We make drives and electronics for radio-controlled cars on our own moulding, turning and assembly lines. We now buy in the steering servo and want our own: a standard-size digital hobby servo.

1. Volume: 300,000 a year. Cost aim: 3 US dollars each, assembled. Our finest gear cutter is module 0.3.
2. It hangs through a 41 x 20.5 mm opening in a 2 mm plate, on four screws at 48.8 x 10.2 mm, in 4.6 mm holes. It must go in from above with its lead attached.
3. Room: 62 mm along the plate, 30 mm below its upper face and 16 mm above, without the steering arm.
4. The output axis stands upright on the centre line, 10.2 mm from the middle of the hole pattern. The lead leaves at that end, under the plate.
5. The arm fits a 25-tooth, 5.9 mm spline and is held by a 2.6 mm thread-forming screw. The arm is sprung and takes the shocks.
6. Torque at 5 V: 0.29 N·m at stall (3 kg at 10 mm) and 0.10 N·m lasting.
7. Speed at 5 V, unloaded: 333°/s, or 60° in 0.18 s.
8. Supply: 5 V nominal, 4.8 to 6 V accepted, at most 4 W at stall at 5 V.
9. Command: pulses every 20 ms, neutral at 1500 µs. 1000 to 2000 µs gives 90° of travel, 700 to 2300 µs gives 144°. It must not be able to turn on without end.
10. Free play at the output: at most 1°.
11. Mass with lead: at most 42 g.
12. Outdoor use in rain, puddles and mud, from -10 to 50 °C.
13. The lead reaches a receiver 220 mm away and plugs onto three 0.64 mm square pins at 2.54 mm, supply in the middle.

# The design

**From the steering arm back to the motor**

The arm asks for 0.29 N·m and 333°/s, which is 55.5 rpm. A brushed iron-core can motor, 15.5 mm across and 16 long, runs at 15,300 rpm and stalls at 1.6 mN·m. 15,300 / 55.5 calls for a reduction of about 275. With 0.9 per mesh over four meshes, 66% of the torque arrives: 1.6 × 275.5 × 0.66 = 0.29 N·m. That meets the figure with nothing to spare, at the motor's full 0.8 A. A coreless motor would respond faster, but the 3 dollar aim speaks against it.

At 5 V the motor would draw 0.8 A at stall, which is the whole 4 W allowed, and the board's electronics take about 10 mA, or 0.05 W, on top. So the controller holds it to 0.75 A. The circuit is about 5 / 0.8 = 6.25 Ω. The motor's speed and stall torque fit together if its own friction takes 0.16 A: (5 - 0.16 × 6.25) V / 1602 rad/s is 2.5 mN·m per ampere, and 2.5 × (0.8 - 0.16) = 1.6 mN·m. So 0.75 A leaves 2.5 × 0.59 × 275.5 × 0.66 = 0.27 N·m, which a better motor has to make up. Holding that current for long would cook the winding, so the controller cuts back to 0.40 A after 2 s at stall; 0.30 A would give only 0.064 N·m. The heat falls to 0.40² × 6.25 = 1.0 W, and the torque to 2.5 × 0.24 × 275.5 × 0.66 = 0.109 N·m.

**Four meshes in a 20 mm slot**

The opening sets the body at 40.6 x 20.1 mm, 0.2 mm clear a side. Laying the motor down would need a crown gear to turn the drive upright. I stand it up at the end away from the output, with the gears above it and the position sensor and board beside it.

Three meshes would save a gear, but they would have to average 6.5:1. With 12 teeth of module 0.475 on the last pinion, its wheel would be 37 mm across. Four meshes fit: 9:50, 10:50, 10:35 and 12:34, in all 275.5:1. The first two use module 0.3, our finest cutter. The last two grow to 0.4 and 0.475, with 25° flanks for thicker roots.

The last mesh decides the material. Its load is 0.29 N·m / 8.075 mm = 36 N on a 4.4 mm face. I estimate 33 MPa at the roots before the notch effect, and 37 with the centres at their widest. Acetal yields at about 48 MPa at 50 °C, so a notch factor of 48 / 37 = 1.3 already brings the roots there, and fillets this small usually exceed it. Unless the full notch sum clears them for a short stall, they need a larger radius or a wider face. They would not stand a crash; the sprung arm has to take that. At the same load and tooth shape, module 0.3 would bring 33 × 0.475 / 0.3 = 52 MPa, past yield. Brass gears would shrug this off, but four acetal gears weigh about 2.9 g, and the same shapes in brass about 17 g. That takes a 37 g servo to 51 g, over the limit, and costs more.

Three of the gears share two 1.2 mm pins. The first and third gears turn on the middle pin, the second on the end pin. The centre distances put the end pin only 0.15 mm from the motor's axis, straight above its pinion. So the deck carries a small hood over the pinion, open toward the first gear, with a post on top for the pin. The second gear is a cup that turns over this hood.

The pins are hardened. Taken as a point load at mid-span, the last mesh's 40 N normal force bends the middle pin by 40 × 10.7 / 4 = 107 N·mm, or 630 MPa in a 1.2 mm pin.

**Holding the shaft and keeping the slack out**

The output gear runs below on a hollow journal of the deck, which carries a 5.4 mm steel sleeve, and above in a bronze bush. With 3 kg on the spline and the tooth load adding to it, the bush sees about 57 N, or 57 / (6 × 1.7) = 5.6 MPa. Oil-filled bronze takes about 10 MPa at slow speed, so I save the cost of a ball bearing. The bush also keeps its bore when wet. The nylon journal may swell by 0.04 mm, and bare it would need 0.07 mm of play. The sleeve, ground and with a 0.4 mm wall, keeps its size, so 0.03 mm is enough.

That play matters more than the teeth. Tooth backlash adds up to 0.17° at the output. Journal and bush let the wheel shift about 0.033 mm at the mesh, and 0.033 / 8.075 is 0.23°. With the pins the estimate comes to just under 0.8°.

For position I weigh a magnet and sensor chip against a 5 kΩ potentiometer. The potentiometer is cheaper and turns 270°, against 210° between the stops. Its flatted shaft passes up through the journal into the output gear. The socket nips it across the flat, for no angular play, and lets it float 0.2 mm each way along the flat, so that it carries no side load.

A lug on the output gear meets a rib in the top case at 105° each way. The longest commanded travel is 72° each way, so the stops act only after a fault.

**Mud outside, straight-pull tools inside**

A two-piece case has one seam less, but then the gear deck becomes a separate plate, with its own errors between motor and pins. I take three pieces: a middle case with the deck moulded in, a top case with the ears, and a bottom cover. All are PA6 with 30% glass. At 300,000 a year the moulds pay, and I keep all three to straight pulls without slides. The middle case has 0.5° of draft outside and is cored from both ends.

Each seam has an eight-sided lip with a 0.7 mm silicone ring in a 0.5 mm gap. The four 2 x 28 screws pass outside the rings, so they need no seals. A 6 x 1.2 O-ring above the bush is squeezed by about a quarter.

The lead leaves through a nitrile grommet. Each core is glued into a hole of its own, so that a pull goes into the wall. The grommet stands out past the body, so the servo has to be tipped into the opening, lead first. I keep it within 6.8 mm of the bottom for this, and estimate that 40.95 mm of opening is then enough.

The four gears are moulded acetal. The motor pinion is brass, hobbed, because its wall is too thin for a lasting press fit in plastic. The bush is sintered and the label die cut. Motor, potentiometer, pins, the journal's sleeve, screws, rings and lead are bought.

The control board is FR4, varnished, and lies on the cover's lip with its parts facing down. Two wires run to the motor and three to the potentiometer, looped so that the board can be soldered outside the case.

**Putting it together**

The sleeve is pressed on the journal. The potentiometer goes in from below and gets its screw, then the motor with its pinion is glued in. The first gear is lowered 0.35 mm off its place and slid under the post, which overhangs its wheel. Then come both pins, the second gear, the output gear and the third gear, whose wheel lies over the output wheel. The top case follows, with O-ring and bush already in it. The board with lead and grommet is soldered and laid in, and cover, screws and label finish the job. Every servo is then gauged for free play, and those over 1° are rejected. For service, the same four screws free both the cover and the top case.

**Against the list**

- Volume and module 0.3: met; moulds carry the volume, and no gear tooth is finer than 0.3.
- Cost: not costed. Moulded gears on plain pins, one bush, a potentiometer and case tools without slides serve it. The journal's sleeve and the gauging add to it, and the new motor may, so the 3 dollars must be worked out before release.
- Opening and holes: the body fits with 0.2 mm a side, and the holes match. Tipping it in has 0.05 mm to spare, less than a 40 mm moulding varies: the grommet must sit lower or the case be shorter, and then be tried in a plate.
- Room: met, with 55.6 of 62 mm along the plate, 26.8 of 30 below and 14.3 of 16 above.
- Output axis, lead exit, spline and arm screw: met, with the axis 10.2 mm from the middle, the lead at that end 21 mm below the plate's upper face, 25 teeth on 5.9 mm and a 2.2 mm hole for the 2.6 mm screw.
- Stall torque: missed by 8%, with 0.27 N·m at the 0.75 A limit. A new motor must give its 1.6 mN·m at that current. A faster winding alone would give less, so it takes a more efficient motor. Even then the 0.29 N·m rests on the 66% and on tooth roots whose notch effect is not counted: to be worked out, then tested. At 4.8 V it falls to about 0.28.
- Lasting torque: reached on paper only, with 0.109 N·m at 0.40 A, 9% over on an estimated 66%. With the 0.75 A motor called for under Stall torque, whose friction may take 0.13 A at most, that becomes at least 2.58 × (0.40 - 0.13) × 275.5 × 0.66 = 0.127 N·m and 0.40² × 5 / 0.75 = 1.1 W of heat. Friction in the motor takes a larger share of a small current, so this torque is to be tested, and the winding's temperature at 50 °C outside worked out and tested before release.
- Speed: 15,300 / 275.5 gives 333°/s, with nothing left for the drag of gears and seal: missed. The motor must run faster at the same 1.6 mN·m; how much faster depends on the drag, still to be measured, and it may cost more.
- Supply: open. The 0.75 A limit gives 0.75 × 5 + 0.05 = 3.8 W of the 4 W, which leaves 5% for errors in measuring the current, still to be added up; 0.8 A would miss by about 1%. The controller's program, which holds that limit, is still to be written, so this, running from 4.8 to 6 V and the pulse response are to be tested.
- Travel: the 144° lies inside the 210° between stops, so endless turning is ruled out; the scaling from pulses to degrees is to be tested with the program.
- Free play: met, because every servo is gauged and those over 1° are rejected. The nominal sum is just under 0.8°, but I expect a lot to spread from 0.7° to 1.05°; how many are rejected will show in the first lots. Even that needs gear bores within ±0.01 mm and tools corrected after first shots. With a bare journal the spread would reach 1.25°: the sleeve's 0.04 mm less play is about 0.03 mm at the mesh, or 0.2°. Of the 0.03 mm left in the journal, the acetal bore's shrinkage at -10 °C takes about 0.015 (5.4 × 30 × 0.00009) and its tolerance 0.01. I estimate that the press widens the sleeve by up to 0.005, so it is ground 0.004 to 0.012 under its size, and free running in the cold is to be tested.
- Mass: met, 37 g of 42 g, which leaves 5 g for the new motor.
- Water and temperature: to be tested.
- Lead: met; about 245 mm of it lies outside the case, plug included, for the 220 mm asked. The plug's three sockets at 2.54 mm suit the 0.64 mm pins, with the supply in the middle.

The model that follows still has the slower motor and the tight fit when tipped in. The new motor, that fit, the tooth roots, the winding's temperature and the cost must be settled before I release it; the controller's program and the gauge can follow before the first delivery.

design.py (build123d, millimetres) builds the pieces and their assembly, and ends with product, the parts list, where each made piece names the folder of its shop programs. Its other words: bodies: what moves as one, the first standing still; joins: how the copies of a body hold; joints: a tree, each at 0 in the pose drawn; stops: copies that meet at the end of a range; couples: gears, screws, belts and cables; cables: drawn only; order: each copy with the way it comes from, and how far; show: about six seconds of the product at work; part_of: the larger machine; yearly: how many are made in a year; spec: the ratings, loads, sizes and flows of such a product; drives: what moves each axis; tools: tool points with their payload; tolerances: datums, sizes and fits that matter, by piece. Part 1 of 2:

FILE: design.py
"""Standard digital hobby servo 3 kg cm, 275:1 acetal gears, in a sealed three-piece case.

The case frame has its origin in the middle of the case bottom, z up the output shaft and x toward the output end."""
from math import acos, copysign, cos, pi, radians, sin, sqrt, tan

from build123d import *


# Case
LENGTH, WIDTH, HEIGHT = 40.6, 20.1, 36.0
CORNER_R, EDGE_R, SEAM_BREAK = 0.9, 0.4, 0.1
LOW_SEAM, HIGH_SEAM = 3.2, 24.0
WALL, RIB, ROOT_R, LEAD_IN, SMALL_LEAD_IN = 1.2, 1.1, 0.3, 0.3, 0.15
DRAFT, SHUT_OFF = 0.6, 3
SLOPE = tan(radians(DRAFT))
# The body has its full size at the upper seam, and narrows from there to the bottom cover
SIDE_DRAFT = 0.5
TAPER = (HIGH_SEAM - LOW_SEAM) * tan(radians(SIDE_DRAFT))
COVER_SIZE = (LENGTH - 2 * TAPER, WIDTH - 2 * TAPER)
NOTCH_X, NOTCH_Y, NOTCH_Z, NOTCH_R = 15.7, 5.6, 1.8, 2.0
COVER_LEAN, COVER_EDGE_R = 8, 0.6

# Ears, for a standard-size servo bay of 41 x 20.5
EAR_SPAN, EAR_WIDTH, EAR_Z, EAR_T, EAR_R, EAR_ROOT_R = 55.6, 18.2, 26.8, 2.5, 0.8, 0.4
EAR_HOLE, EAR_PITCH_X, EAR_PITCH_Y, EAR_BREAK = 4.6, 48.8, 10.2, 0.2
# The seam that runs up from the joint to each ear, and the step by which the band under the ear lies back
EAR_SEAM_X, EAR_SEAM_LEAN, EAR_SEAM_STEP = 19.1, 0.2, 0.05

# Roof, with its two pads, the channel between them and the shaft boss
ROOF_Z, ROOF_LOW_Z, ROOF_KNEE_X, ROOF_CHAMFER = 35.3, 32.6, -1.5, 2.2
KNEE_R, RAMP_EDGE_R, BOSS_EDGE_R = 40, 0.7, 0.3
PAD_WIDTH, PAD_R, PAD_EDGE_R, PAD_LEAN, RAMP_FOOT_Z = 18.5, 0.8, 0.25, 4, 32.8
LABEL_PAD_X, RAMP_FOOT_X, OUTPUT_PAD_END_X = (-15.9, -2.0), -19.0, 19.0
TAB_X, TAB_R, CHANNEL = -1.7, 1.8, 1.0
RECESS_X, RECESS_SIZE, RECESS_DEPTH = -9.05, (11.5, 17.0), 0.3
LABEL_SIZE, LABEL_R, LABEL_T = (11.1, 16.4), 0.8, 0.2
BOSS_FOOT_D, BOSS_TOP_D, BOSS_TOP_Z, BOSS_BLEND = 13.8, 10.6, 37.6, 1.0

# Gear train as (module, pinion teeth, wheel teeth, profile shift, pressure angle), from the motor on
# The last two meshes have 25 degree flanks. At the 0.29 N m asked for at stall their roots see 33 MPa before the notch,
# and 37 with the centres at their widest; acetal yields at 48 at 50 C. Shocks are left to the car's sprung horn
MESHES = [(0.3, 9, 50, 0.4, 20), (0.3, 10, 50, 0.4, 20), (0.4, 10, 35, 0.25, 25), (0.475, 12, 34, 0.25, 25)]
# Backlash of each mesh; with the plays of pins, journal and bush it comes to just under 0.8 degrees at the output
BACKLASH = (0.05, 0.05, 0.02, 0.01)
CENTRES = [module * (pinion + wheel) / 2 for module, pinion, wheel, *_ in MESHES]
STEPS = [wheel / pinion for _, pinion, wheel, *_ in MESHES]
OUT_X = 10.2
MID_X = OUT_X - CENTRES[3]
END_X = MID_X - CENTRES[1]
MOTOR_X = MID_X - CENTRES[0]
TRAVEL = 105  # each way, to the stops

# Levels of the gears
DECK_Z, END_PLAY, OUTPUT_END_PLAY, GEAR_TOP_Z = 21.6, 0.2, 0.15, 33.3
DECK_UNDER_Z = DECK_Z - WALL
FACES = (1.2, 1.5, 2.6, 4.4)
FIRST_Z, SECOND_Z, THIRD_Z, OUTPUT_Z, OUTPUT_WHEEL_Z = 22.2, 23.9, 25.8, 24.3, 26.0
THIRD_WHEEL_Z = GEAR_TOP_Z - FACES[2]
CUP_BORE, CUP_D, CUP_EDGE_R, CUP_ROOF_Z, NECK_D, NECK_TOP_Z = 6.9, 9.1, 0.8, 27.0, 5.3, 30.2
THIRD_HUB_D, THIRD_HUB_BORE, THIRD_RIM_BORE, THIRD_DISH = 6.0, 3.8, 10.4, 0.6
# The pocket in which the stubs of the second gear's gates lie clear of what turns past them
GATE_SINK, GATE_POCKET_D = 0.3, 11.0

# Gear pins and their sockets
PIN_D, MID_PIN_LENGTH, END_PIN_LENGTH, MID_PIN_Z, END_PIN_Z = 1.2, 14, 10, 20.5, 24.7
PIN_BORE, PIN_SEAT, PIN_SOCKET, PIN_BOSS_D = 1.22, 1.19, 1.21, 3.2
# The roof's two bosses, as (x, thrust face, end of the pin); the middle one reaches into the third gear's hub
ROOF_BOSSES = [(MID_X, GEAR_TOP_Z - THIRD_DISH + END_PLAY, MID_PIN_Z + MID_PIN_LENGTH), (END_X, GEAR_TOP_Z + END_PLAY, END_PIN_Z + END_PIN_LENGTH)]
HOOD_BORE, HOOD_D, HOOD_UNDER_Z, HOOD_STEP_Z, HOOD_POST_D = 4.2, 6.2, 23.9, 25.0, 3.0
HOOD_MOUTH_R, FIRST_GEAR_SLIDE = 8.1, 0.35

# Output shaft: the 25-tooth standard servo spline, with a hole for a 2.6 horn screw
SPLINE_D, SPLINE_ROOT_D, SPLINE_TEETH, SPLINE_Z, SHAFT_TOP_Z = 5.9, 5.4, 25, 37.3, 41.1
HORN_HOLE, HORN_HOLE_DEPTH, HORN_MOUTH_D, HORN_MOUTH_DEPTH = 2.2, 8.0, 2.8, 0.6
# Its bearings, seal, web and stop lug
BUSH_BORE, SHOULDER_D, HUB_D, BUSH_PLAY = 6.0, 6.8, 7.8, 0.04
SHAFT_D = BUSH_BORE - BUSH_PLAY
# The nylon journal may swell by 0.04 when wet, so the gear runs on a ground steel sleeve pressed on it
JOURNAL_D, JOURNAL_PLAY, JOURNAL_BORE, JOURNAL_TOP_Z = 5.4, 0.03, 3.2, 26.9
SLEEVE_BORE, SLEEVE_SEAT_D, SLEEVE_LENGTH = 4.6, 4.63, 4
SLEEVE_Z = JOURNAL_TOP_Z - SLEEVE_LENGTH
RIM_BORE, WEB_T = 11.8, 1.4
LUG_WIDTH, LUG_R, LUG_TOP_Z, STOP_T, STOP_R, STOP_Z = 2.6, 6.8, 33.0, 1.7, 3.6, 30.8
BUSH_D, BUSH_LENGTH, BUSH_GRIP, COLLAR_D, COLLAR_Z = 9.0, 1.7, 0.06, 11.2, 33.7
SHOULDER_Z = COLLAR_Z - OUTPUT_END_PLAY
RING_SEAT_Z = COLLAR_Z + BUSH_LENGTH
RING_CORD, RING_SEAT_D, RING_SEAT_H, SHAFT_HOLE = 1.2, 7.75, 1.5, 6.3

# Eight-sided room and the two sealed joints, as distances of the sides from x = +-ROOM_X
ROOM_X, ROOM, LIP_OUT, LIP_IN, SEAL_SEAT = 10.15, 8.8, 8.65, 7.85, 9.15
LIP_H, COVER_LIP_H, LIP_NOSE, SEAL_SEAT_H, SEAL_CORD = 1.8, 1.5, 30, 0.9, 0.7
# The lips have 0.15 of room a side. Eight crush ribs in the top case take up the mouldings' scatter, and centre it over the pins
CRUSH_R, CRUSH, CRUSH_X, CRUSH_Y = 0.4, 0.02, 12.5, 2.2
ROOF_CORE_WIDTH, ROOF_CORE_D, DECK_RIB_H = 15.8, 14.4, 1.0

# Screws for plastics
SCREW_D, SCREW_PITCH, SCREW_X, SCREW_Y, SCREW_HOLE, COVER_HOLE, PILOT = 2.0, 0.6, 18.1, 7.85, 2.2, 2.3, 1.7
CASE_SCREW_LENGTH, HEAD_D, HEAD_H, PILOT_DEPTH, CORED_DEPTHS = 28, 3.4, 1.2, 6.6, (7.6, 9.6)
CLAMP_SCREW_LENGTH, CLAMP_WASHER_D, CLAMP_WASHER_T = 5, 6.0, 0.5
CLAMP_R, CLAMP_ANGLE, CLAMP_BOSS_D, CLAMP_DEPTH, CLAMP_GAP = 8.1, 210, 4.2, 5.5, 0.15

# Motor and pinion
MOTOR_D, MOTOR_LENGTH, MOTOR_FACE_Z, MOTOR_BOSS_D, MOTOR_BOSS_H = 15.5, 16.0, 19.1, 5.0, 1.2
MOTOR_SHAFT_D, MOTOR_TAG_Y, MOTOR_TAG_H, ARMATURE_D, ARMATURE_LENGTH = 1.5, 4.5, 1.4, 11.0, 9.0
MOTOR_PLAY, MOTOR_PILOT_D, MOTOR_SEAT_D, POCKET_Z, POCKET_FLATS = 0.1, 5.03, 7.6, 13.0, 18.5
GUARD_D, GUARD_BORE, GUARD_GAP = 7.8, 5.8, 0.5
PIP_D, PIP_H, PIP_Y = 1.0, 0.8, 4.8
PINION_Z, PINION_LENGTH, PINION_BORE, PINION_MOUTH = 21.0, 2.5, 1.45, 1.7

# Potentiometer
POT_D, POT_H, POT_PLAY, POT_RING_H, POT_KEY = 12.0, 5.5, 0.08, 3.0, 2.0
POT_SHAFT_D, POT_FLAT, POT_FLAT_Z, POT_TOP_Z = 3.0, 0.9, 26.4, 30.8
SOCKET_FLOAT, SOCKET_GRIP, SOCKET_FLARE, SOCKET_LAND_Z, SOCKET_TOP_Z = 0.2, 0.08, 4, 29.5, 31.2
POT_TAG_PITCH, POT_TAG_Y, POT_TAG_H = 2.4, -4.0, 2.0
POT_BACK_Z = DECK_UNDER_Z - POT_H
CLAMP_AT = (OUT_X + CLAMP_R * cos(radians(CLAMP_ANGLE)), CLAMP_R * sin(radians(CLAMP_ANGLE)))

# Control board, its ledges and its wire holes
BOARD_X, BOARD_T, BOARD_PLAY = (-1.6, 15.6), 0.8, 0.2
BOARD_Z = LOW_SEAM + COVER_LIP_H
BOARD_BACK_Z = BOARD_Z + BOARD_T
LEDGE_XS, LEDGE_Y, LEDGE_SIZE = (2.0, 13.0), 8.4, (1.2, 1.7)
MOTOR_PADS = [(-0.35, -3.5), (-0.35, 3.5)]
POT_PADS = [(9.5, 6.8), (11.3, 6.8), (13.1, 6.8)]
LEAD_PITCH = 1.8
LEAD_PADS = [(14.2, k * LEAD_PITCH) for k in (1, 0, -1)]

# Lead, grommet and plug (three sockets at 2.54, for 0.64 square pins)
CORE_D, MOTOR_WIRE_D, POT_WIRE_D, LEAD_Z, LEAD_GRIP = 1.3, 0.9, 0.8, 5.45, 0.2
LOOP_ZS, LOOP_X = (8.4, 9.35, 10.3), 0.8
MOTOR_WIRE_Z, MOTOR_RISE_X = 2.0, -3.1
# The grommet ends 6.8 above the bottom, so that the servo tips into its bay, lead first, through 40.95 in a 2 mm plate
GROMMET_WIDTH, NOTCH_TOP_Z, GROMMET_FLANGE, GROMMET_SQUEEZE, GROMMET_END_X = 6.2, 6.6, 0.8, 0.2, 22.4
NOSE_SIZE, NOSE_R, NOSE_LEAN, FLANGE_R = (6.6, 2.6), 1.0, 4, 0.5
PLUG_SIZE, PLUG_PITCH, CONTACT, CONTACT_LENGTH, PLUG_PIN, PLUG_NOSE = (14.0, 7.9, 2.6), 2.54, 1.7, 10.0, 0.64, 1.0
BEND_R, COIL_X, COIL_WIDTH, COIL_PITCH, FAN_LENGTH = 4.6, (-3.0, 26.0), 17.0, 1.4, 8.0
COIL_Y = 2 * BEND_R - LEAD_Z
PLUG_X, PLUG_Y = COIL_X[1] - 2 * FAN_LENGTH, COIL_Y + COIL_WIDTH - COIL_PITCH - 2 * BEND_R

LYING = Pos(0, 0, WIDTH / 2) * Rot(90, 0, 0)
ON_BASE = (Align.CENTER, Align.CENTER, Align.MIN)
HANGING = (Align.CENTER, Align.CENTER, Align.MAX)
SCREWS = [(i * SCREW_X, j * SCREW_Y) for i in (-1, 1) for j in (-1, 1)]


def up(z):
    return Plane.XY.offset(z)


def down(z):
    """The plane at z, seen from below: y runs the other way."""
    return Plane((0, 0, z), x_dir=(1, 0, 0), z_dir=(0, 0, -1))


def rim(shape, z, radius, x=0.0):
    """The round edges of this radius about (x, 0) at level z."""
    return [e for e in shape.edges().filter_by(GeomType.CIRCLE) if abs(e.radius - radius) < 0.02 and (e.arc_center - Vector(x, 0, z)).length < 0.01]


def octagon(side):
    """The room's outline, with all eight sides this far from x = +-ROOM_X; the screws stand outside its cut corners."""
    half = side * tan(pi / 8)
    quarter = [(ROOM_X + side, half), (ROOM_X + half, side)]
    upper = quarter + [(-x, y) for x, y in reversed(quarter)]
    with BuildSketch() as outline:
        Polygon(*upper, *[(x, -y) for x, y in reversed(upper)], align=None)
        fillet(outline.vertices(), side - LIP_IN + 1.0)
    return outline.sketch


def teeth(module, count, shift, pressure_angle, backlash, phase):
    """An involute gear's outline with round roots; a tooth is centred at the angle phase."""
    angle, pitch_r = radians(pressure_angle), module * count / 2
    base_r, tip_r, root_r = pitch_r * cos(angle), pitch_r + module * (1 + shift), pitch_r - module * (1.25 - shift)
    thick = module * (pi / 2 + 2 * shift * tan(angle)) - backlash

    def half(r):
        roll = acos(min(base_r / r, 1))
        return thick / (2 * pitch_r) + tan(angle) - angle - tan(roll) + roll

    foot_r = root_r + module / 4
    start_r = max(base_r, foot_r)
    radii = [start_r + (tip_r - start_r) * (k / 4) ** 1.5 for k in range(5)]
    edges = []
    for k in range(count):
        mid, step = radians(phase) + 2 * pi * k / count, 2 * pi / count
        at = lambda r, a: Vector(r * cos(mid + a), r * sin(mid + a))
        for side in (-1, 1):
            edges.append(Edge.make_spline([at(r, side * half(r)) for r in radii]))
            if foot_r < base_r:
                edges.append(Edge.make_line(at(foot_r, side * half(base_r)), at(base_r, side * half(base_r))))
        edges.append(Edge.make_three_point_arc(at(tip_r, -half(tip_r)), at(tip_r, 0), at(tip_r, half(tip_r))))
        edges.append(Edge.make_three_point_arc(at(foot_r, half(start_r)), at(root_r, step / 2), at(foot_r, step - half(start_r))))
    face = Face(Wire(edges))
    return face if face.normal_at().Z > 0 else -face


def pinion_teeth(stage):
    """The pinion of a mesh; a tooth points along +x."""
    module, count, _, shift, pressure_angle = MESHES[stage]
    return teeth(module, count, shift, pressure_angle, 0, 0)


def wheel_teeth(stage, toward):
    """The wheel of a mesh, with a gap at the angle where its pinion stands; it carries the backlash."""
    module, _, count, shift, pressure_angle = MESHES[stage]
    return teeth(module, count, -shift, pressure_angle, BACKLASH[stage], toward + 180 / count)


def hollow(plane, side, depth):
    """A drafted eight-sided hollow that starts on a plane, with a rounded floor."""
    with BuildPart() as room:
        extrude(plane * octagon(side), amount=depth, taper=DRAFT)
        fillet(room.edges().group_by(Axis(plane.origin, plane.z_dir))[-1], ROOT_R)
    return room.part


def roof_line(inset):
    """The top case seen from the side, inset by a wall for its room."""
    end, fall = LENGTH / 2, (ROOF_Z - ROOF_LOW_Z) / (ROOF_KNEE_X + LENGTH / 2)
    top, knee = ROOF_Z - inset, end - ROOF_CHAMFER - inset * tan(pi / 8)
    with BuildSketch(Plane.XZ) as side:
        Polygon((-end - 1, 0), (end + 1, 0), (end + 1, top - (end + 1 - knee)), (knee, top), (ROOF_KNEE_X, top), (-end - 1, ROOF_LOW_Z - fall - inset), align=None)
        fillet([v for v in side.vertices() if abs(v.X - ROOF_KNEE_X) < 0.01], KNEE_R)
    return side.sketch


def ramp_line(inset):
    """The label pad seen from the side, inset by a wall for the room under it."""
    top, foot = HEIGHT - inset - (RECESS_DEPTH if inset else 0), ROOF_LOW_Z - 2
    run = (LABEL_PAD_X[0] - RAMP_FOOT_X) / (HEIGHT - RAMP_FOOT_Z)
    x = lambda z: LABEL_PAD_X[0] - (HEIGHT - z) * run + inset * sqrt(1 + run**2)
    end = LABEL_PAD_X[1] - inset if inset else LENGTH / 2
    with BuildSketch(Plane.XZ) as side:
        Polygon((x(foot), foot), (end, foot), (end, top), (x(top), top), align=None)
    return side.sketch


def label_pad():
    """The raised pad over the gears, with its ramp and the round tab over the middle pin."""
    foot = ROOF_LOW_Z - 1
    lean = (HEIGHT - foot) * tan(radians(PAD_LEAN))
    with BuildPart() as pad:
        with BuildSketch(up(foot)):
            with Locations((LABEL_PAD_X[1] + lean, 0)):
                RectangleRounded(LENGTH / 2 + 2, PAD_WIDTH + 2 * lean, PAD_R + lean, align=(Align.MAX, Align.CENTER))
        extrude(amount=HEIGHT - foot, taper=PAD_LEAN)
        extrude(ramp_line(0), amount=WIDTH, both=True, mode=Mode.INTERSECT)
        fillet([e for e in pad.edges() if e.bounding_box().size.Z > 1 and e.bounding_box().size.X > 1], RAMP_EDGE_R)
        fillet(pad.edges().group_by(Axis.Z)[-1], PAD_EDGE_R)
        with BuildSketch(up(ROOF_Z - 0.5)):
            with Locations((TAB_X, 0)):
                Circle(TAB_R)
            with Locations((LABEL_PAD_X[1] - 2 * PAD_EDGE_R, 0)):
                Rectangle(2 * TAB_R, 4 * TAB_R, align=(Align.MAX, Align.CENTER), mode=Mode.SUBTRACT)
        extrude(amount=HEIGHT - ROOF_Z + 0.5)
    return pad.part


def output_pad():
    """The raised pad round the shaft, with its conical boss."""
    foot, start = ROOF_Z - ROOF_CHAMFER, LABEL_PAD_X[1] + CHANNEL
    lean = (HEIGHT - foot) * tan(radians(PAD_LEAN))
    with BuildPart() as pad:
        with BuildSketch(up(foot)):
            with Locations((start - lean, 0)):
                RectangleRounded(OUTPUT_PAD_END_X - start + 2 * lean, PAD_WIDTH + 2 * lean, PAD_R + lean, align=(Align.MIN, Align.CENTER))
        extrude(amount=HEIGHT - foot, taper=PAD_LEAN)
        fillet(pad.edges().group_by(Axis.Z)[-1], PAD_EDGE_R)
        with Locations((TAB_X, 0, foot)):
            Cylinder(TAB_R + CHANNEL, HEIGHT - foot, align=ON_BASE, mode=Mode.SUBTRACT)
        with Locations((OUT_X, 0, HEIGHT)):
            Cone(BOSS_FOOT_D / 2, BOSS_TOP_D / 2, BOSS_TOP_Z - HEIGHT, align=ON_BASE)
        fillet(rim(pad, HEIGHT, BOSS_FOOT_D / 2, OUT_X), BOSS_BLEND)
        fillet(rim(pad, BOSS_TOP_Z, BOSS_TOP_D / 2, OUT_X), BOSS_EDGE_R)
    return pad.part


def ears():
    """One plate through the case; its upper edges are rounded, and the four holes have a lead-in from both sides."""
    with BuildPart() as plate:
        with BuildSketch(up(EAR_Z)):
            RectangleRounded(EAR_SPAN, EAR_WIDTH, EAR_R)
        extrude(amount=EAR_T)
        fillet(plate.edges().group_by(Axis.Z)[-1], EAR_BREAK)
        with GridLocations(EAR_PITCH_X, EAR_PITCH_Y, 2, 2):
            Cylinder(EAR_HOLE / 2, HEIGHT, align=ON_BASE, mode=Mode.SUBTRACT)
        chamfer([e for e in plate.edges().filter_by(GeomType.CIRCLE) if abs(e.radius - EAR_HOLE / 2) < 0.01], EAR_BREAK)
    return plate.part


def ear_roots():
    """The blend between the top of each ear and the end wall."""
    wall, top = LENGTH / 2 - (EAR_T + EAR_ROOT_R) * SLOPE, EAR_Z + EAR_T
    with BuildPart() as roots:
        with BuildSketch(Plane.XZ):
            with Locations((0, top)):
                Rectangle(2 * (wall + EAR_ROOT_R), EAR_ROOT_R, align=(Align.CENTER, Align.MIN))
            with Locations(*[(side * (wall + EAR_ROOT_R), top + EAR_ROOT_R) for side in (-1, 1)]):
                Circle(EAR_ROOT_R, mode=Mode.SUBTRACT)
        extrude(amount=EAR_WIDTH / 2 - EAR_BREAK, both=True)
    return roots.part


def under_ears():
    """All that lies under the ears, beyond their seams."""
    with BuildPart() as zone:
        with BuildSketch(Plane.XZ):
            Polygon((EAR_SEAM_X, HIGH_SEAM), (EAR_SPAN, HIGH_SEAM), (EAR_SPAN, EAR_Z), (EAR_SEAM_X + EAR_SEAM_LEAN, EAR_Z), align=None)
            mirror(about=Plane.YZ)
        extrude(amount=WIDTH, both=True)
    return zone.part


def ear_steps():
    """The skin by which the drafted band under each ear lies back."""
    with BuildPart() as skin:
        add(under_ears())
        with BuildSketch(down(EAR_Z)):
            RectangleRounded(LENGTH - 2 * EAR_SEAM_STEP, WIDTH - 2 * EAR_SEAM_STEP, CORNER_R - EAR_SEAM_STEP)
        extrude(amount=EAR_Z - HIGH_SEAM, taper=DRAFT, mode=Mode.SUBTRACT)
    return skin.part


def seal_seat(seam):
    """The recess above a seam that takes its seal, with a lead-in."""
    with BuildPart() as seat:
        extrude(up(seam) * octagon(SEAL_SEAT), amount=SEAL_SEAT_H)
        extrude(up(seam) * octagon(SEAL_SEAT + SEAM_BREAK), amount=2 * SEAM_BREAK, taper=30)
    return seat.part


def gear_room():
    """The hollow of the top case: a wall under the roof, and cored further up under both pads."""
    with BuildPart() as under_roof:
        extrude(roof_line(WALL), amount=WIDTH, both=True)
        extrude(ramp_line(WALL), amount=ROOF_CORE_WIDTH / 2, both=True)
        with Locations((OUT_X, 0, HEIGHT - WALL)):
            Cylinder(ROOF_CORE_D / 2, WALL, align=HANGING)
    with BuildPart() as room:
        extrude(up(HIGH_SEAM) * octagon(ROOM), amount=HEIGHT - HIGH_SEAM, taper=DRAFT)
        side, rise = LIP_OUT - CRUSH + CRUSH_R, HEIGHT - HIGH_SEAM - SEAL_SEAT_H
        with Locations((0, 0, HIGH_SEAM + SEAL_SEAT_H)):
            for x, y in ((CRUSH_X, side), (ROOM_X + side, CRUSH_Y)):
                with GridLocations(2 * x, 2 * y, 2, 2):
                    Cone(CRUSH_R, CRUSH_R + rise * SLOPE, rise, align=ON_BASE, mode=Mode.SUBTRACT)
        add(under_roof.part, mode=Mode.INTERSECT)
        add(seal_seat(HIGH_SEAM))
    return room.part


def make_top_case():
    under_roof, seat_r = HEIGHT - WALL + 0.2, (BUSH_D - BUSH_GRIP) / 2
    with BuildPart() as case:
        # Shell, with a straight band under the ears
        with BuildSketch(up(HIGH_SEAM)):
            RectangleRounded(LENGTH, WIDTH, CORNER_R)
        extrude(amount=EAR_Z - HIGH_SEAM)
        extrude(case.faces().sort_by(Axis.Z)[-1], amount=HEIGHT - EAR_Z, taper=DRAFT)
        extrude(roof_line(0), amount=WIDTH, both=True, mode=Mode.INTERSECT)
        fillet([e for e in case.edges() if e.bounding_box().min.Z > ROOF_LOW_Z - 0.1 and (e.bounding_box().size.Y < WIDTH / 2 or abs(e.center().X) > LENGTH / 2 - 0.5)], EDGE_R)
        chamfer(case.edges().group_by(Axis.Z)[0], SEAM_BREAK)
        add(ear_steps(), mode=Mode.SUBTRACT)
        add(label_pad())
        add(output_pad())
        with Locations((RECESS_X, 0, HEIGHT)):
            Box(*RECESS_SIZE, RECESS_DEPTH, align=HANGING, mode=Mode.SUBTRACT)
        add(ears())
        add(ear_roots())
        add(gear_room(), mode=Mode.SUBTRACT)
        # Bush collar, pin bosses and the two stop ribs
        with BuildSketch(down(under_roof)):
            with Locations((OUT_X, 0)):
                Circle(COLLAR_D / 2)
        extrude(amount=under_roof - COLLAR_Z)
        for x, thrust, _ in ROOF_BOSSES:
            with Locations((x, 0, thrust)):
                Cylinder(PIN_BOSS_D / 2, under_roof - thrust, align=ON_BASE)
        for side in (-1, 1):
            with BuildSketch(up(STOP_Z)):
                with Locations(Pos(OUT_X, 0) * Rot(0, 0, side * TRAVEL) * Pos(STOP_R, side * (LUG_WIDTH + STOP_T) / 2)):
                    Rectangle(ROOM, STOP_T, align=(Align.MIN, Align.CENTER))
                add(octagon(ROOM + 0.1), mode=Mode.INTERSECT)
            extrude(amount=under_roof - STOP_Z)
        # Seats of the bush and the O-ring, and the shaft's hole
        with Locations((OUT_X, 0, STOP_Z)):
            Cylinder(SHAFT_HOLE / 2, BOSS_TOP_Z - STOP_Z, align=ON_BASE, mode=Mode.SUBTRACT)
            Cylinder(RING_SEAT_D / 2, RING_SEAT_Z + RING_SEAT_H - STOP_Z, align=ON_BASE, mode=Mode.SUBTRACT)
            Cylinder(seat_r, RING_SEAT_Z - STOP_Z, align=ON_BASE, mode=Mode.SUBTRACT)
            Cylinder(seat_r + LEAD_IN, COLLAR_Z - STOP_Z, align=ON_BASE, mode=Mode.SUBTRACT)
        with Locations((OUT_X, 0, COLLAR_Z)):
            Cone(seat_r + LEAD_IN, seat_r, LEAD_IN, align=ON_BASE, mode=Mode.SUBTRACT)
        chamfer(rim(case, RING_SEAT_Z, RING_SEAT_D / 2, OUT_X), SMALL_LEAD_IN)
        # Round sockets of both pins, and the screws' pilot holes, cored on to the roof
        for x, thrust, pin_end in ROOF_BOSSES:
            with Locations(down(thrust) * Pos(x, 0)):
                CounterSinkHole(PIN_SOCKET / 2, PIN_SOCKET / 2 + LEAD_IN, pin_end + END_PLAY - thrust, 90)
        for x, y in SCREWS:
            with Locations(down(HIGH_SEAM) * Pos(x, y)):
                CounterSinkHole(PILOT / 2, SCREW_HOLE / 2, PILOT_DEPTH, 90)
            with Locations((x, y, HIGH_SEAM + PILOT_DEPTH)):
                Cone(PILOT / 2, PILOT / 2 - SMALL_LEAD_IN, CORED_DEPTHS[x > 0] - PILOT_DEPTH, align=ON_BASE, mode=Mode.SUBTRACT)
    return case.part


def joint_lip(plane, height):
    """The lip that stands on a seam and carries its seal, with a lead-in."""
    with BuildPart() as lip:
        extrude(plane * octagon(LIP_OUT), amount=height - LEAD_IN)
        extrude(plane.offset(height - LEAD_IN) * octagon(LIP_OUT), amount=LEAD_IN, taper=LIP_NOSE)
    return lip.part


def pinion_hood():
    """The hood over the motor pinion, open toward the first gear, with the post of the end pin."""
    with BuildPart() as hood:
        with Locations((END_X, 0, DECK_Z)):
            Cylinder(HOOD_D / 2, HOOD_STEP_Z - DECK_Z, align=ON_BASE)
        with Locations((MID_X, 0, DECK_Z)):
            Cylinder(HOOD_MOUTH_R, HOOD_STEP_Z - DECK_Z, align=ON_BASE, mode=Mode.SUBTRACT)
        with Locations((END_X, 0, HOOD_UNDER_Z)):
            Cylinder(HOOD_POST_D / 2, CUP_ROOF_Z - HOOD_UNDER_Z, align=ON_BASE)
    return hood.part


def hood_bore():
    """The room of the motor pinion; it tapers, and is flat-sided where it opens through the hood, so that the mould shuts clean there."""
    height = HOOD_UNDER_Z - DECK_UNDER_Z
    radius = HOOD_BORE / 2 + height * tan(radians(SHUT_OFF))
    with BuildPart() as bore:
        with BuildSketch(up(DECK_UNDER_Z)):
            with Locations((MOTOR_X, 0)):
                RegularPolygon(radius, 8, major_radius=False, rotation=22.5)
                Rectangle(2 * radius, 4 * radius, align=(Align.MIN, Align.CENTER), mode=Mode.INTERSECT)
                Circle(radius)
        extrude(amount=height, taper=SHUT_OFF)
    return bore.part


def make_middle_case():
    depth, waist = DECK_UNDER_Z - LOW_SEAM, (LOW_SEAM + HIGH_SEAM) / 2
    with BuildPart() as case:
        # Drafted tube
        with BuildSketch(down(HIGH_SEAM)):
            RectangleRounded(LENGTH, WIDTH, CORNER_R)
        extrude(amount=HIGH_SEAM - LOW_SEAM, taper=SIDE_DRAFT)
        # Lip, gear well, lower room and the seat of the lower seal
        add(joint_lip(up(HIGH_SEAM), LIP_H))
        add(hollow(down(HIGH_SEAM + LIP_H), LIP_IN, HIGH_SEAM + LIP_H - DECK_Z), mode=Mode.SUBTRACT)
        add(hollow(up(LOW_SEAM), ROOM, depth), mode=Mode.SUBTRACT)
        add(seal_seat(LOW_SEAM), mode=Mode.SUBTRACT)
        # On the deck: output journal with its ribs, thrust pad of the first gear and hood
        with Locations((OUT_X, 0, DECK_Z)):
            Cylinder(JOURNAL_D / 2, SLEEVE_Z - DECK_Z, align=ON_BASE)
            Cylinder(SLEEVE_SEAT_D / 2, JOURNAL_TOP_Z - DECK_Z, align=ON_BASE)
            Box(RIB, 2 * LIP_IN + 0.2, DECK_RIB_H, align=ON_BASE)
            Box(LIP_IN, RIB, DECK_RIB_H, align=(Align.MIN, Align.CENTER, Align.MIN))
        chamfer(rim(case, JOURNAL_TOP_Z, SLEEVE_SEAT_D / 2, OUT_X), SMALL_LEAD_IN)
        with Locations((MID_X, 0, DECK_Z)):
            Cylinder(PIN_BOSS_D / 2, FIRST_Z - DECK_Z, align=ON_BASE)
        add(pinion_hood())
        # Motor pocket with its ribbed seat and the pip that clocks the motor
        with BuildSketch(down(DECK_UNDER_Z)):
            with Locations((END_X, 0)):
                RegularPolygon(POCKET_FLATS / 2, 8, major_radius=False, rotation=22.5)
        extrude(amount=DECK_UNDER_Z - POCKET_Z, taper=DRAFT)
        with Locations((MOTOR_X, 0, POCKET_Z)):
            pocket_r = (MOTOR_D + MOTOR_PLAY) / 2
            Cone(pocket_r + (DECK_UNDER_Z - POCKET_Z) * SLOPE, pocket_r, DECK_UNDER_Z - POCKET_Z, align=ON_BASE, mode=Mode.SUBTRACT)
            Cone(pocket_r + LEAD_IN, pocket_r, 2 * LEAD_IN, align=ON_BASE, mode=Mode.SUBTRACT)
        with BuildSketch(up(MOTOR_FACE_Z)):
            with Locations((MOTOR_X, 0)):
                Circle(MOTOR_SEAT_D / 2)
                Rectangle(MOTOR_D + WALL, RIB)
                Rectangle(RIB, MOTOR_D + WALL)
            with Locations((MID_X, 0)):
                Circle(PIN_BOSS_D / 2)
        extrude(amount=DECK_UNDER_Z - MOTOR_FACE_Z)
        with Locations((MOTOR_X, PIP_Y, MOTOR_FACE_Z)):
            Cylinder(PIP_D / 2, PIP_H, align=HANGING)
        with Locations(down(MOTOR_FACE_Z) * Pos(MOTOR_X, 0)):
            CounterSinkHole(MOTOR_PILOT_D / 2, MOTOR_BOSS_D / 2 + LEAD_IN, DECK_UNDER_Z - MOTOR_FACE_Z, 90)
        add(hood_bore(), mode=Mode.SUBTRACT)
        # Keyed ring of the potentiometer, and the boss of its screw, which ends short so that the head clamps the body
        with Locations((OUT_X, 0, DECK_UNDER_Z)):
            Cylinder(POT_D / 2 + RIB, POT_RING_H, align=HANGING)
        with Locations((*CLAMP_AT, DECK_UNDER_Z)):
            Cone(CLAMP_BOSS_D / 2, CLAMP_BOSS_D / 2 + POT_H * SLOPE, POT_H - CLAMP_GAP, align=HANGING)
        with Locations((OUT_X, 0, DECK_UNDER_Z)):
            Cone((POT_D + POT_PLAY) / 2 + POT_H * SLOPE, (POT_D + POT_PLAY) / 2, POT_H, align=HANGING, mode=Mode.SUBTRACT)
            Box(POT_D / 2 + 2 * RIB, POT_KEY + POT_PLAY, POT_RING_H, align=(Align.MIN, Align.CENTER, Align.MAX), mode=Mode.SUBTRACT)
        with Locations((OUT_X, 0, DECK_UNDER_Z)):
            rise = JOURNAL_TOP_Z - DECK_UNDER_Z
            Cone(JOURNAL_BORE / 2 + rise * SLOPE, JOURNAL_BORE / 2, rise, align=ON_BASE, mode=Mode.SUBTRACT)
        with Locations(down(POT_BACK_Z + CLAMP_GAP) * Pos(CLAMP_AT[0], -CLAMP_AT[1])):
            CounterSinkHole(PILOT / 2, SCREW_HOLE / 2, CLAMP_DEPTH, 90)
        # Ledges behind the board, and two stops at its end
        for xs, tip in ((LEDGE_XS, BOARD_BACK_Z + BOARD_PLAY), ([BOARD_X[0] - BOARD_PLAY - RIB / 2], BOARD_Z + BOARD_PLAY)):
            with BuildSketch(down(DECK_UNDER_Z)):
                with Locations(*[(x, side * LEDGE_Y) for x in xs for side in (-1, 1)]):
                    Rectangle(*LEDGE_SIZE)
            extrude(amount=DECK_UNDER_Z - tip, taper=DRAFT)
        # Notch of the grommet, pin seats and screw channels
        with BuildSketch(Plane.YZ.offset(ROOM_X + LIP_IN)):
            with Locations((0, LOW_SEAM)):
                Trapezoid(GROMMET_WIDTH, NOTCH_TOP_Z - LOW_SEAM, 90 - SHUT_OFF, align=(Align.CENTER, Align.MIN))
        extrude(amount=3, mode=Mode.SUBTRACT)
        for x, top, floor in ((MID_X, FIRST_Z, MID_PIN_Z), (END_X, CUP_ROOF_Z, END_PIN_Z)):
            with Locations((x, 0, top)):
                CounterSinkHole(PIN_SEAT / 2, PIN_SEAT / 2 + SMALL_LEAD_IN, top - floor, 90)
        with Locations(*[(*at, waist) for at in SCREWS]):
            reach = HIGH_SEAM - waist
            Cone(SCREW_HOLE / 2, SCREW_HOLE / 2 + reach * SLOPE, reach, align=ON_BASE, mode=Mode.SUBTRACT)
            Cone(SCREW_HOLE / 2 + reach * SLOPE, SCREW_HOLE / 2, reach, align=HANGING, mode=Mode.SUBTRACT)
    return case.part


def notched():
    """The bottom cover's outline below its flange, where the corners give way to the screw heads."""
    with BuildSketch() as outline:
        Rectangle(*COVER_SIZE)
        with GridLocations(2 * NOTCH_X + WIDTH, 2 * NOTCH_Y + WIDTH, 2, 2):
            RectangleRounded(WIDTH, WIDTH, NOTCH_R, mode=Mode.SUBTRACT)
        fillet([v for v in outline.vertices() if abs(v.X) > COVER_SIZE[0] / 2 - 0.01 or abs(v.Y) > COVER_SIZE[1] / 2 - 0.01], CORNER_R)
    return outline.sketch


def make_bottom_cover():
    with BuildPart() as cover:
        with BuildSketch(up(NOTCH_Z)):
            RectangleRounded(*COVER_SIZE, CORNER_R - TAPER)
        extrude(amount=LOW_SEAM - NOTCH_Z)
        chamfer(cover.edges().group_by(Axis.Z)[-1], SEAM_BREAK)
        extrude(down(NOTCH_Z) * notched(), amount=NOTCH_Z, taper=COVER_LEAN)
        fillet(cover.edges().group_by(Axis.Z)[0], COVER_EDGE_R)
        # Lip, hollow, a guard ring that keeps the motor in mesh if its glue lets go (one at each end, so the cover fits either way) and the screw holes
        add(joint_lip(up(LOW_SEAM), COVER_LIP_H))
        add(hollow(down(BOARD_Z), LIP_IN, BOARD_Z - WALL), mode=Mode.SUBTRACT)
        with BuildSketch(up(WALL)):
            with Locations((MOTOR_X, 0), (-MOTOR_X, 0)):
                Circle(GUARD_D / 2)
                Circle(GUARD_BORE / 2, mode=Mode.SUBTRACT)
        extrude(amount=MOTOR_FACE_Z - MOTOR_LENGTH - GUARD_GAP - WALL, taper=DRAFT)
        with Locations(*[(*at, NOTCH_Z) for at in SCREWS]):
            Cylinder(COVER_HOLE / 2, LOW_SEAM - NOTCH_Z, align=ON_BASE, mode=Mode.SUBTRACT)
    return cover.part


def make_label():
    with BuildPart() as label:
        with BuildSketch():
            RectangleRounded(*LABEL_SIZE, LABEL_R)
        extrude(amount=LABEL_T)
    return label.part


def make_first_gear():
    # Lowest on the middle pin
    height = THIRD_Z - FIRST_Z
    with BuildPart() as gear:
        extrude(wheel_teeth(0, 180), amount=FACES[0])
        extrude(pinion_teeth(1), amount=height)
        with Locations(down(0)):
            CounterSinkHole(PIN_BORE / 2, PIN_BORE / 2 + SMALL_LEAD_IN, height, 90)
    return gear.part


def make_second_gear():
    # A cup over the hood, on the end pin
    height, roof = GEAR_TOP_Z - SECOND_Z, CUP_ROOF_Z - SECOND_Z
    with BuildPart() as gear:
        extrude(wheel_teeth(1, 0), amount=FACES[1])
        Cylinder(CUP_D / 2, roof + WALL, align=ON_BASE)
        fillet(rim(gear, roof + WALL, CUP_D / 2), CUP_EDGE_R)
        Cylinder(NECK_D / 2, NECK_TOP_Z - SECOND_Z, align=ON_BASE)
        extrude(pinion_teeth(2), amount=height)
        Cylinder(CUP_BORE / 2, roof, align=ON_BASE, mode=Mode.SUBTRACT)
        Cylinder(GATE_POCKET_D / 2, GATE_SINK, align=ON_BASE, mode=Mode.SUBTRACT)
        fillet(rim(gear, roof, CUP_BORE / 2) + rim(gear, FACES[1], CUP_D / 2) + rim(gear, roof + WALL, NECK_D / 2), ROOT_R)
        with Locations(down(roof)):
            CounterSinkHole(PIN_BORE / 2, PIN_BORE / 2 + LEAD_IN, height, 90)
    return gear.part


def make_third_gear():
    # Above the first gear, with its pinion pointing down
    height = GEAR_TOP_Z - THIRD_Z
    with BuildPart() as gear:
        extrude(up(THIRD_WHEEL_Z - THIRD_Z) * wheel_teeth(2, 180), amount=FACES[2])
        extrude(pinion_teeth(3), amount=height)
        with BuildSketch(down(height)):
            Circle(THIRD_RIM_BORE / 2)
            Circle(THIRD_HUB_D / 2, mode=Mode.SUBTRACT)
            Circle(THIRD_HUB_BORE / 2)
        extrude(amount=THIRD_DISH, mode=Mode.SUBTRACT)
        fillet(rim(gear, height - THIRD_DISH, THIRD_RIM_BORE / 2) + rim(gear, height - THIRD_DISH, THIRD_HUB_D / 2), ROOT_R)
        with Locations(down(0)):
            CounterSinkHole(PIN_BORE / 2, PIN_BORE / 2 + SMALL_LEAD_IN, height, 90)
    return gear.part


def flatted(grip=0.0, slide=0.0):
    """The section of the potentiometer's shaft; or of its socket, which grips it evenly across its flat, and in which it can slide so far each way along it."""
    with BuildSketch() as section:
        if slide:
            SlotOverall(POT_SHAFT_D + 2 * slide, POT_SHAFT_D - grip, rotation=90)
        else:
            Circle(POT_SHAFT_D / 2)
        with Locations((POT_FLAT - grip / 2, 0)):
            Rectangle(POT_SHAFT_D, 2 * POT_SHAFT_D, align=(Align.MIN, Align.CENTER), mode=Mode.SUBTRACT)
    return section.sketch


def make_output_gear():
    wheel, top, spline = OUTPUT_WHEEL_Z - OUTPUT_Z, SHAFT_TOP_Z - OUTPUT_Z, SPLINE_Z - OUTPUT_Z
    dish, thrust = (FACES[3] - WEB_T) / 2, JOURNAL_TOP_Z - OUTPUT_Z
    with BuildPart() as gear:
        # Wheel, dished from both sides, with hub, shoulder and stop lug
        extrude(up(wheel) * wheel_teeth(3, 180), amount=FACES[3])
        with Locations((0, 0, wheel), (0, 0, wheel + dish + WEB_T)):
            Cylinder(RIM_BORE / 2, dish, align=ON_BASE, mode=Mode.SUBTRACT)
        Cylinder(HUB_D / 2, wheel + dish, align=ON_BASE)
        fillet(rim(gear, wheel + dish, HUB_D / 2) + rim(gear, wheel + dish, RIM_BORE / 2) + rim(gear, wheel + dish + WEB_T, RIM_BORE / 2), ROOT_R)
        with Locations((0, 0, wheel + dish)):
            rise = SHOULDER_Z - OUTPUT_WHEEL_Z - dish
            Cone(SHOULDER_D / 2 + rise * SLOPE, SHOULDER_D / 2, rise, align=ON_BASE)
            Box(LUG_R, LUG_WIDTH, LUG_TOP_Z - OUTPUT_WHEEL_Z - dish, align=(Align.MIN, Align.CENTER, Align.MIN))
        # Shaft, parallel where the bush bears and drafted from there to the spline
        Cylinder(SHAFT_D / 2, RING_SEAT_Z - OUTPUT_Z, align=ON_BASE)
        with Locations((0, 0, RING_SEAT_Z - OUTPUT_Z)):
            rise = SPLINE_Z - RING_SEAT_Z
            Cone(SHAFT_D / 2, SHAFT_D / 2 - rise * SLOPE, rise, align=ON_BASE)
        with BuildSketch(up(spline)):
            flanks = [(SPLINE_ROOT_D, -0.42), (SPLINE_D, -0.12), (SPLINE_D, 0.12), (SPLINE_ROOT_D, 0.42)]
            turns = [(d / 2, 2 * pi * (k + part) / SPLINE_TEETH) for k in range(SPLINE_TEETH) for d, part in flanks]
            Polygon(*[(r * cos(a), r * sin(a)) for r, a in turns], align=None)
        extrude(amount=top - spline)
        with BuildSketch(Plane.XZ):
            Polygon((SPLINE_D / 2 - 0.2, top), (SPLINE_D / 2 + 0.1, top - LEAD_IN), (SPLINE_D / 2 + 0.1, top), align=None)
        revolve(axis=Axis.Z, mode=Mode.SUBTRACT)
        with Locations((0, 0, top)):
            CounterBoreHole(HORN_HOLE / 2, HORN_MOUTH_D / 2, HORN_MOUTH_DEPTH, HORN_HOLE_DEPTH)
        # Bore for the deck's journal
        with Locations(down(0)):
            CounterSinkHole((JOURNAL_D + JOURNAL_PLAY) / 2, JOURNAL_D / 2 + LEAD_IN, thrust, 90)
        # The potentiometer's socket nips only the last millimetre of its shaft, so that it passes the angle without play and no side load:
        # the shaft slides along its flat, and leans across it in the flared mouth
        land = up(SOCKET_LAND_Z - OUTPUT_Z) * flatted(SOCKET_GRIP, SOCKET_FLOAT)
        extrude(land, amount=SOCKET_TOP_Z - SOCKET_LAND_Z, mode=Mode.SUBTRACT)
        extrude(land, amount=SOCKET_LAND_Z - JOURNAL_TOP_Z, dir=(0, 0, -1), taper=-SOCKET_FLARE, mode=Mode.SUBTRACT)
    return gear.part


def make_motor_pinion():
    # Brass, pressed on the motor's knurled shaft
    with BuildPart() as pinion:
        extrude(pinion_teeth(0), amount=PINION_LENGTH)
        with Locations(down(0)):
            CounterSinkHole(PINION_BORE / 2, PINION_MOUTH / 2, PINION_LENGTH, 90)
    return pinion.part


def make_output_bush():
    # Oil-filled bronze, which keeps its bore when wet; it is pressed in behind the O-ring, and takes the pull of the gear's shoulder
    with BuildPart() as bush:
        Cylinder(BUSH_D / 2, BUSH_LENGTH, align=ON_BASE)
        Cylinder(BUSH_BORE / 2, BUSH_LENGTH, align=ON_BASE, mode=Mode.SUBTRACT)
    return bush.part


def make_case_seal():
    # An O-ring stretched round the lip
    middle = (LIP_OUT + SEAL_SEAT) / 2
    with BuildPart() as seal:
        with BuildSketch(Plane.YZ):
            with Locations((middle, 0)):
                Circle(SEAL_CORD / 2)
        sweep(path=octagon(middle).wire())
    return seal.part


def lead_passage(x):
    """A hole of its own for each core of the lead, at x; the holes are undersize, to seal all round."""
    with BuildSketch(Plane.YZ.offset(x)) as passage:
        with Locations(*[(y, LEAD_Z) for _, y in LEAD_PADS]):
            Circle((CORE_D - LEAD_GRIP) / 2)
    return passage.sketch


def make_grommet():
    # Fills the notch in the end wall, and gives the lower seal its seat there
    # The parted cores are bonded in with instant glue (40 mm2, 80 N), so that a pull goes by the inner flange into the wall
    inner, outer = ROOM_X + ROOM - 0.05, COVER_SIZE[0] / 2 + 0.05
    low, high, wide = LOW_SEAM - GROMMET_SQUEEZE, NOTCH_TOP_Z + GROMMET_SQUEEZE, GROMMET_WIDTH + 2 * GROMMET_FLANGE
    with BuildPart() as grommet:
        # Inner flange, which follows the room's wall and arches over the cores
        with BuildSketch(Plane.YZ.offset(inner - GROMMET_FLANGE)):
            with Locations((0, BOARD_Z + 0.1)):
                RectangleRounded(wide, high + GROMMET_FLANGE - BOARD_Z, FLANGE_R, align=(Align.CENTER, Align.MIN))
                RectangleRounded(2 * LEAD_PITCH + CORE_D, 2 * CORE_D, FLANGE_R, mode=Mode.SUBTRACT)
        extrude(amount=GROMMET_FLANGE)
        extrude(octagon(inner - ROOM_X), amount=HEIGHT, mode=Mode.INTERSECT)
        # Body
        with BuildSketch(Plane.YZ.offset(inner)):
            with Locations((0, low)):
                Trapezoid(GROMMET_WIDTH + 2 * GROMMET_SQUEEZE, high - low, 90 - SHUT_OFF, align=(Align.CENTER, Align.MIN))
        extrude(amount=outer - inner)
        with Locations((ROOM_X + SEAL_SEAT, 0, LOW_SEAM + SEAL_SEAT_H)):
            Box(2, wide, 2, align=(Align.MAX, Align.CENTER, Align.MAX), mode=Mode.SUBTRACT)
        # Outer flange, beside the notch, and nose
        with BuildSketch(Plane.YZ.offset(outer)):
            with Locations((0, low)):
                RectangleRounded(wide, high - low, FLANGE_R, align=(Align.CENTER, Align.MIN))
        extrude(amount=GROMMET_FLANGE)
        with BuildSketch(Plane.YZ.offset(outer + GROMMET_FLANGE)):
            with Locations((0, LEAD_Z)):
                RectangleRounded(*NOSE_SIZE, NOSE_R)
        extrude(amount=GROMMET_END_X - outer - GROMMET_FLANGE, taper=NOSE_LEAN)
        extrude(lead_passage(inner), amount=GROMMET_END_X, mode=Mode.SUBTRACT)
    return grommet.part


def board_outline():
    """The board's corners, cut to the room at the lead's end."""
    half = ROOM - BOARD_PLAY
    diagonal = ROOM_X + half * sqrt(2)
    side = [(BOARD_X[0], half), (diagonal - half, half), (BOARD_X[1], diagonal - BOARD_X[1])]
    return [(x, -y) for x, y in side] + side[::-1]


def make_control_board():
    # Its parts face the bottom cover
    with BuildPart() as board:
        with BuildSketch():
            Polygon(*board_outline(), align=None)
            for pads, wire in ((MOTOR_PADS, MOTOR_WIRE_D), (POT_PADS, POT_WIRE_D), (LEAD_PADS, CORE_D)):
                with Locations(*[(x, -y) for x, y in pads]):
                    Circle(wire_hole(wire) / 2, mode=Mode.SUBTRACT)
        extrude(amount=BOARD_T)
    return board.part


def wire_hole(wire):
    """The hole for the stripped end of a wire."""
    return 0.8 if wire > 1 else 0.7


def make_motor_can():
    # Can, magnet ring, end cap and two solder tags; the front face is at z = 0
    with BuildPart() as can:
        Cylinder(MOTOR_D / 2, MOTOR_LENGTH, align=HANGING)
        fillet(can.edges().group_by(Axis.Z)[-1], 0.6)
        Cylinder(MOTOR_BOSS_D / 2, MOTOR_BOSS_H, align=ON_BASE)
        with Locations((0, 0, -MOTOR_LENGTH)):
            Cylinder(MOTOR_BOSS_D / 2, MOTOR_BOSS_H, align=HANGING)
            with GridLocations(0, 2 * MOTOR_TAG_Y, 1, 2):
                Box(1.6, 0.3, MOTOR_TAG_H, align=HANGING)
        with GridLocations(0, 2 * PIP_Y, 1, 2):
            Cylinder(PIP_D / 2 + 0.1, 1, align=HANGING, mode=Mode.SUBTRACT)
        with Locations((0, 0, -0.6)):
            Cylinder(ARMATURE_D / 2 + 0.3, MOTOR_LENGTH - 2, align=HANGING, mode=Mode.SUBTRACT)
        with Locations((0, 0, MOTOR_BOSS_H)):
            Cylinder(MOTOR_SHAFT_D / 2 + 0.02, MOTOR_LENGTH + MOTOR_BOSS_H + 0.6, align=HANGING, mode=Mode.SUBTRACT)
    return can.part


def make_motor_rotor():
    # Shaft, three-pole armature and commutator
    with BuildPart() as rotor:
        with BuildSketch(down(-2)):
            Circle(ARMATURE_D / 2)
            with PolarLocations(ARMATURE_D / 2, 3):
                Rectangle(5, 1.2, mode=Mode.SUBTRACT)
        extrude(amount=ARMATURE_LENGTH)
        with Locations((0, 0, -0.7)):
            Cylinder(1.6, MOTOR_LENGTH - 2.2, align=HANGING)
        with Locations((0, 0, -MOTOR_LENGTH - 0.5)):
            Cylinder(MOTOR_SHAFT_D / 2, PINION_Z + PINION_LENGTH - MOTOR_FACE_Z + MOTOR_LENGTH + 0.5, align=ON_BASE)
        chamfer(rotor.edges().group_by(Axis.Z)[-1], 0.2)
    return rotor.part


def make_potentiometer():
    # Body with its key and three solder tags; the front face is at z = 0
    with BuildPart() as body:
        Cylinder(POT_D / 2, POT_H, align=HANGING)
        chamfer(body.edges().group_by(Axis.Z)[-1], LEAD_IN)
        with Locations((POT_D / 2, 0, 0)):
            Box(2, POT_KEY, 2, align=HANGING)
        with Locations((0, POT_TAG_Y, -POT_H)):
            with GridLocations(POT_TAG_PITCH, 0, 3, 1):
                Box(1.2, 0.3, POT_TAG_H, align=HANGING)
        with Locations((0, 0, -1.5)):
            Cylinder(POT_D / 2 - 1, 1.8, align=HANGING, mode=Mode.SUBTRACT)
        Cylinder(POT_SHAFT_D / 2 + 0.02, 2, align=HANGING, mode=Mode.SUBTRACT)
    return body.part

def make_potentiometer_shaft():
    # Moulded, flatted shaft on the wiper's disc
    flat = POT_FLAT_Z - DECK_UNDER_Z
    with BuildPart() as shaft:
        with Locations((0, 0, -1.55)):
            Cylinder(POT_D / 2 - 1.4, 1.7, align=HANGING)
            Cylinder(POT_SHAFT_D / 2, flat + 1.55, align=ON_BASE)
        extrude(up(flat) * flatted(), amount=POT_TOP_Z - DECK_UNDER_Z - flat)
        chamfer(shaft.edges().group_by(Axis.Z)[-1], LEAD_IN)
    return shaft.part


def pan_screw(length, washer):
    """A cross-recessed pan-head screw for plastics, with or without a washer head."""
    with BuildPart() as screw:
        Cylinder(HEAD_D / 2, HEAD_H, align=ON_BASE)
        fillet(screw.edges().group_by(Axis.Z)[-1], 0.8)
        if washer:
            Cylinder(CLAMP_WASHER_D / 2, CLAMP_WASHER_T, align=ON_BASE)
        Cylinder(SCREW_D / 2, length, align=HANGING)
        chamfer(screw.edges().group_by(Axis.Z)[0], LEAD_IN)
        for plane in (Plane.XZ, Plane.YZ):
            with BuildSketch(plane):
                Polygon((-1, HEAD_H), (-0.3, 0.2), (0.3, 0.2), (1, HEAD_H), align=None)
            extrude(amount=0.22, both=True, mode=Mode.SUBTRACT)
    return screw.part


def make_case_screw():
    return pan_screw(CASE_SCREW_LENGTH, False)


def make_potentiometer_screw():
    return pan_screw(CLAMP_SCREW_LENGTH, True)


def dowel(length):
    with BuildPart() as pin:
        Cylinder(PIN_D / 2, length, align=ON_BASE)
        chamfer(pin.edges().filter_by(GeomType.CIRCLE), SMALL_LEAD_IN)
    return pin.part


def make_middle_pin():
    return dowel(MID_PIN_LENGTH)


def make_end_pin():
    return dowel(END_PIN_LENGTH)


def make_journal_sleeve():
    # Stands on the journal's step, flush with its top
    with BuildPart() as sleeve:
        Cylinder(JOURNAL_D / 2, SLEEVE_LENGTH, align=ON_BASE)
        chamfer(sleeve.edges().filter_by(GeomType.CIRCLE), SMALL_LEAD_IN)
        Cylinder(SLEEVE_BORE / 2, SLEEVE_LENGTH, align=ON_BASE, mode=Mode.SUBTRACT)
    return sleeve.part


def make_shaft_o_ring():
    with BuildPart() as ring:
        Torus((BUSH_BORE + RING_CORD) / 2, RING_CORD / 2)
    return ring.part


def make_supply_plug():
    # JR-type housing, keyed by two bevels; the wires enter at x = 0
    length, width, thick = PLUG_SIZE
    with BuildPart() as plug:
        Box(length, width, thick, align=(Align.MAX, Align.CENTER, Align.MIN))
        chamfer(plug.edges().filter_by(Axis.X).group_by(Axis.Z)[-1], 0.6)
        with Locations(*[(0, k * PLUG_PITCH, thick / 2) for k in (-1, 0, 1)]):
            Box(length - PLUG_NOSE, CONTACT, CONTACT, align=(Align.MAX, Align.CENTER, Align.CENTER), mode=Mode.SUBTRACT)
            Box(length, 1, 1, align=(Align.MAX, Align.CENTER, Align.CENTER), mode=Mode.SUBTRACT)
    return plug.part


def make_plug_contact():
    # Crimp socket
    with BuildPart() as contact:
        Box(CONTACT_LENGTH, CONTACT, CONTACT, align=(Align.MIN, Align.CENTER, Align.CENTER))
        Box(CONTACT_LENGTH - 3, PLUG_PIN, PLUG_PIN, align=(Align.MIN, Align.CENTER, Align.CENTER), mode=Mode.SUBTRACT)
    return contact.part


def at(x, y, z):
    return [x, -z, y + WIDTH / 2]


def way(x, y, z):
    return [x, -z, y]


def wire(d, colour, *points):
    return {"d": d, "finish": f"{colour} plastic", "through": [["case", point, direction] for point, direction in points]}


def motor_wire(k, colour):
    """From its tag up past the board's end and round a loop behind it, long enough to solder it with the board outside the case."""
    (x, y), radius = MOTOR_PADS[k], 3 * MOTOR_WIRE_D
    side = copysign(1, y)
    wide, level = y + side * radius, MOTOR_WIRE_Z + 2 * radius
    return wire(
        MOTOR_WIRE_D, colour,
        (at(MOTOR_X + 0.8, side * MOTOR_TAG_Y, MOTOR_WIRE_Z), way(2, 3 * side, 0)),
        (at(MOTOR_RISE_X - radius, wide, MOTOR_WIRE_Z), way(1, 0, 0)),
        (at(MOTOR_RISE_X, wide, MOTOR_WIRE_Z + radius), way(0, 0, 1)),
        (at(MOTOR_RISE_X + radius, wide, level), way(1, 0, 0)),
        (at(x + radius, wide, level), way(1, 0, 0)),
        (at(x + 2 * radius, y, level), way(0, -side, 0)),
        (at(x + radius, y - side * radius, level - 0.6), way(-4, 0, -1)),
        (at(x, y, BOARD_BACK_Z), way(0, 2 * side, -1)),
    )


def pot_wire(k, colour):
    """From its tag to the board in a loop, long enough to solder it with the board outside the case."""
    (x, y), level = POT_PADS[k], LOOP_ZS[k]
    tag_x, tag_z = OUT_X + (1 - k) * POT_TAG_PITCH, POT_BACK_Z - POT_TAG_H
    return wire(
        POT_WIRE_D, colour,
        (at(tag_x, POT_TAG_Y, tag_z), way(0, 0, -1)),
        (at(tag_x - (tag_z - level), POT_TAG_Y, level), way(-1, 0, 0)),
        (at(LOOP_X, (POT_TAG_Y + y) / 2, level), way(0, 1, 0)),
        (at(x - (level - BOARD_BACK_Z), y, level), way(1, 0, 0)),
        (at(x, y, BOARD_BACK_Z), way(0, 0, -1)),
    )


def lead_core(k, colour):
    place = 1 - k
    high, low, side = WIDTH / 2 + place * CORE_D, (place + 1.5) * CORE_D, PLUG_Y + place * PLUG_PITCH
    x, y = LEAD_PADS[k]
    points = [
        (at(x, y, BOARD_BACK_Z + CORE_D / 2), [1, 0, 0]),
        (at(BOARD_X[1] - 0.3, y, BOARD_BACK_Z + CORE_D / 2), [1, 0, 0]),
        (at(ROOM_X + ROOM - 0.3, y, LEAD_Z), [1, 0, 0]),
        (at(GROMMET_END_X, y, LEAD_Z), [1, 0, 0]),
        ([GROMMET_END_X + BEND_R, BEND_R - LEAD_Z, high - 0.4], [0, 1, -0.1]),
        ([GROMMET_END_X, COIL_Y, high - 1.4], [-1, 0, -0.2]),
    ]
    runs = [COIL_Y, COIL_Y + COIL_WIDTH, COIL_Y + COIL_PITCH, COIL_Y + COIL_WIDTH - COIL_PITCH, PLUG_Y]
    for turn, (start, end) in enumerate(zip(runs, runs[1:])):
        x, heading, radius = COIL_X[turn % 2], (-1, 1)[turn % 2], abs(end - start) / 2
        points += [([x, start, low], [heading, 0, 0]), ([x + heading * radius, (start + end) / 2, low], [0, -heading, 0]), ([x, end, low], [-heading, 0, 0])]
    crimp = PLUG_X - PLUG_SIZE[0] + PLUG_NOSE + CONTACT_LENGTH
    points += [([x, side, z], [-1, 0, 0]) for x, z in ((PLUG_X + FAN_LENGTH, low), (PLUG_X, PLUG_SIZE[2] / 2), (crimp, PLUG_SIZE[2] / 2))]
    return wire(CORE_D, colour, *points)
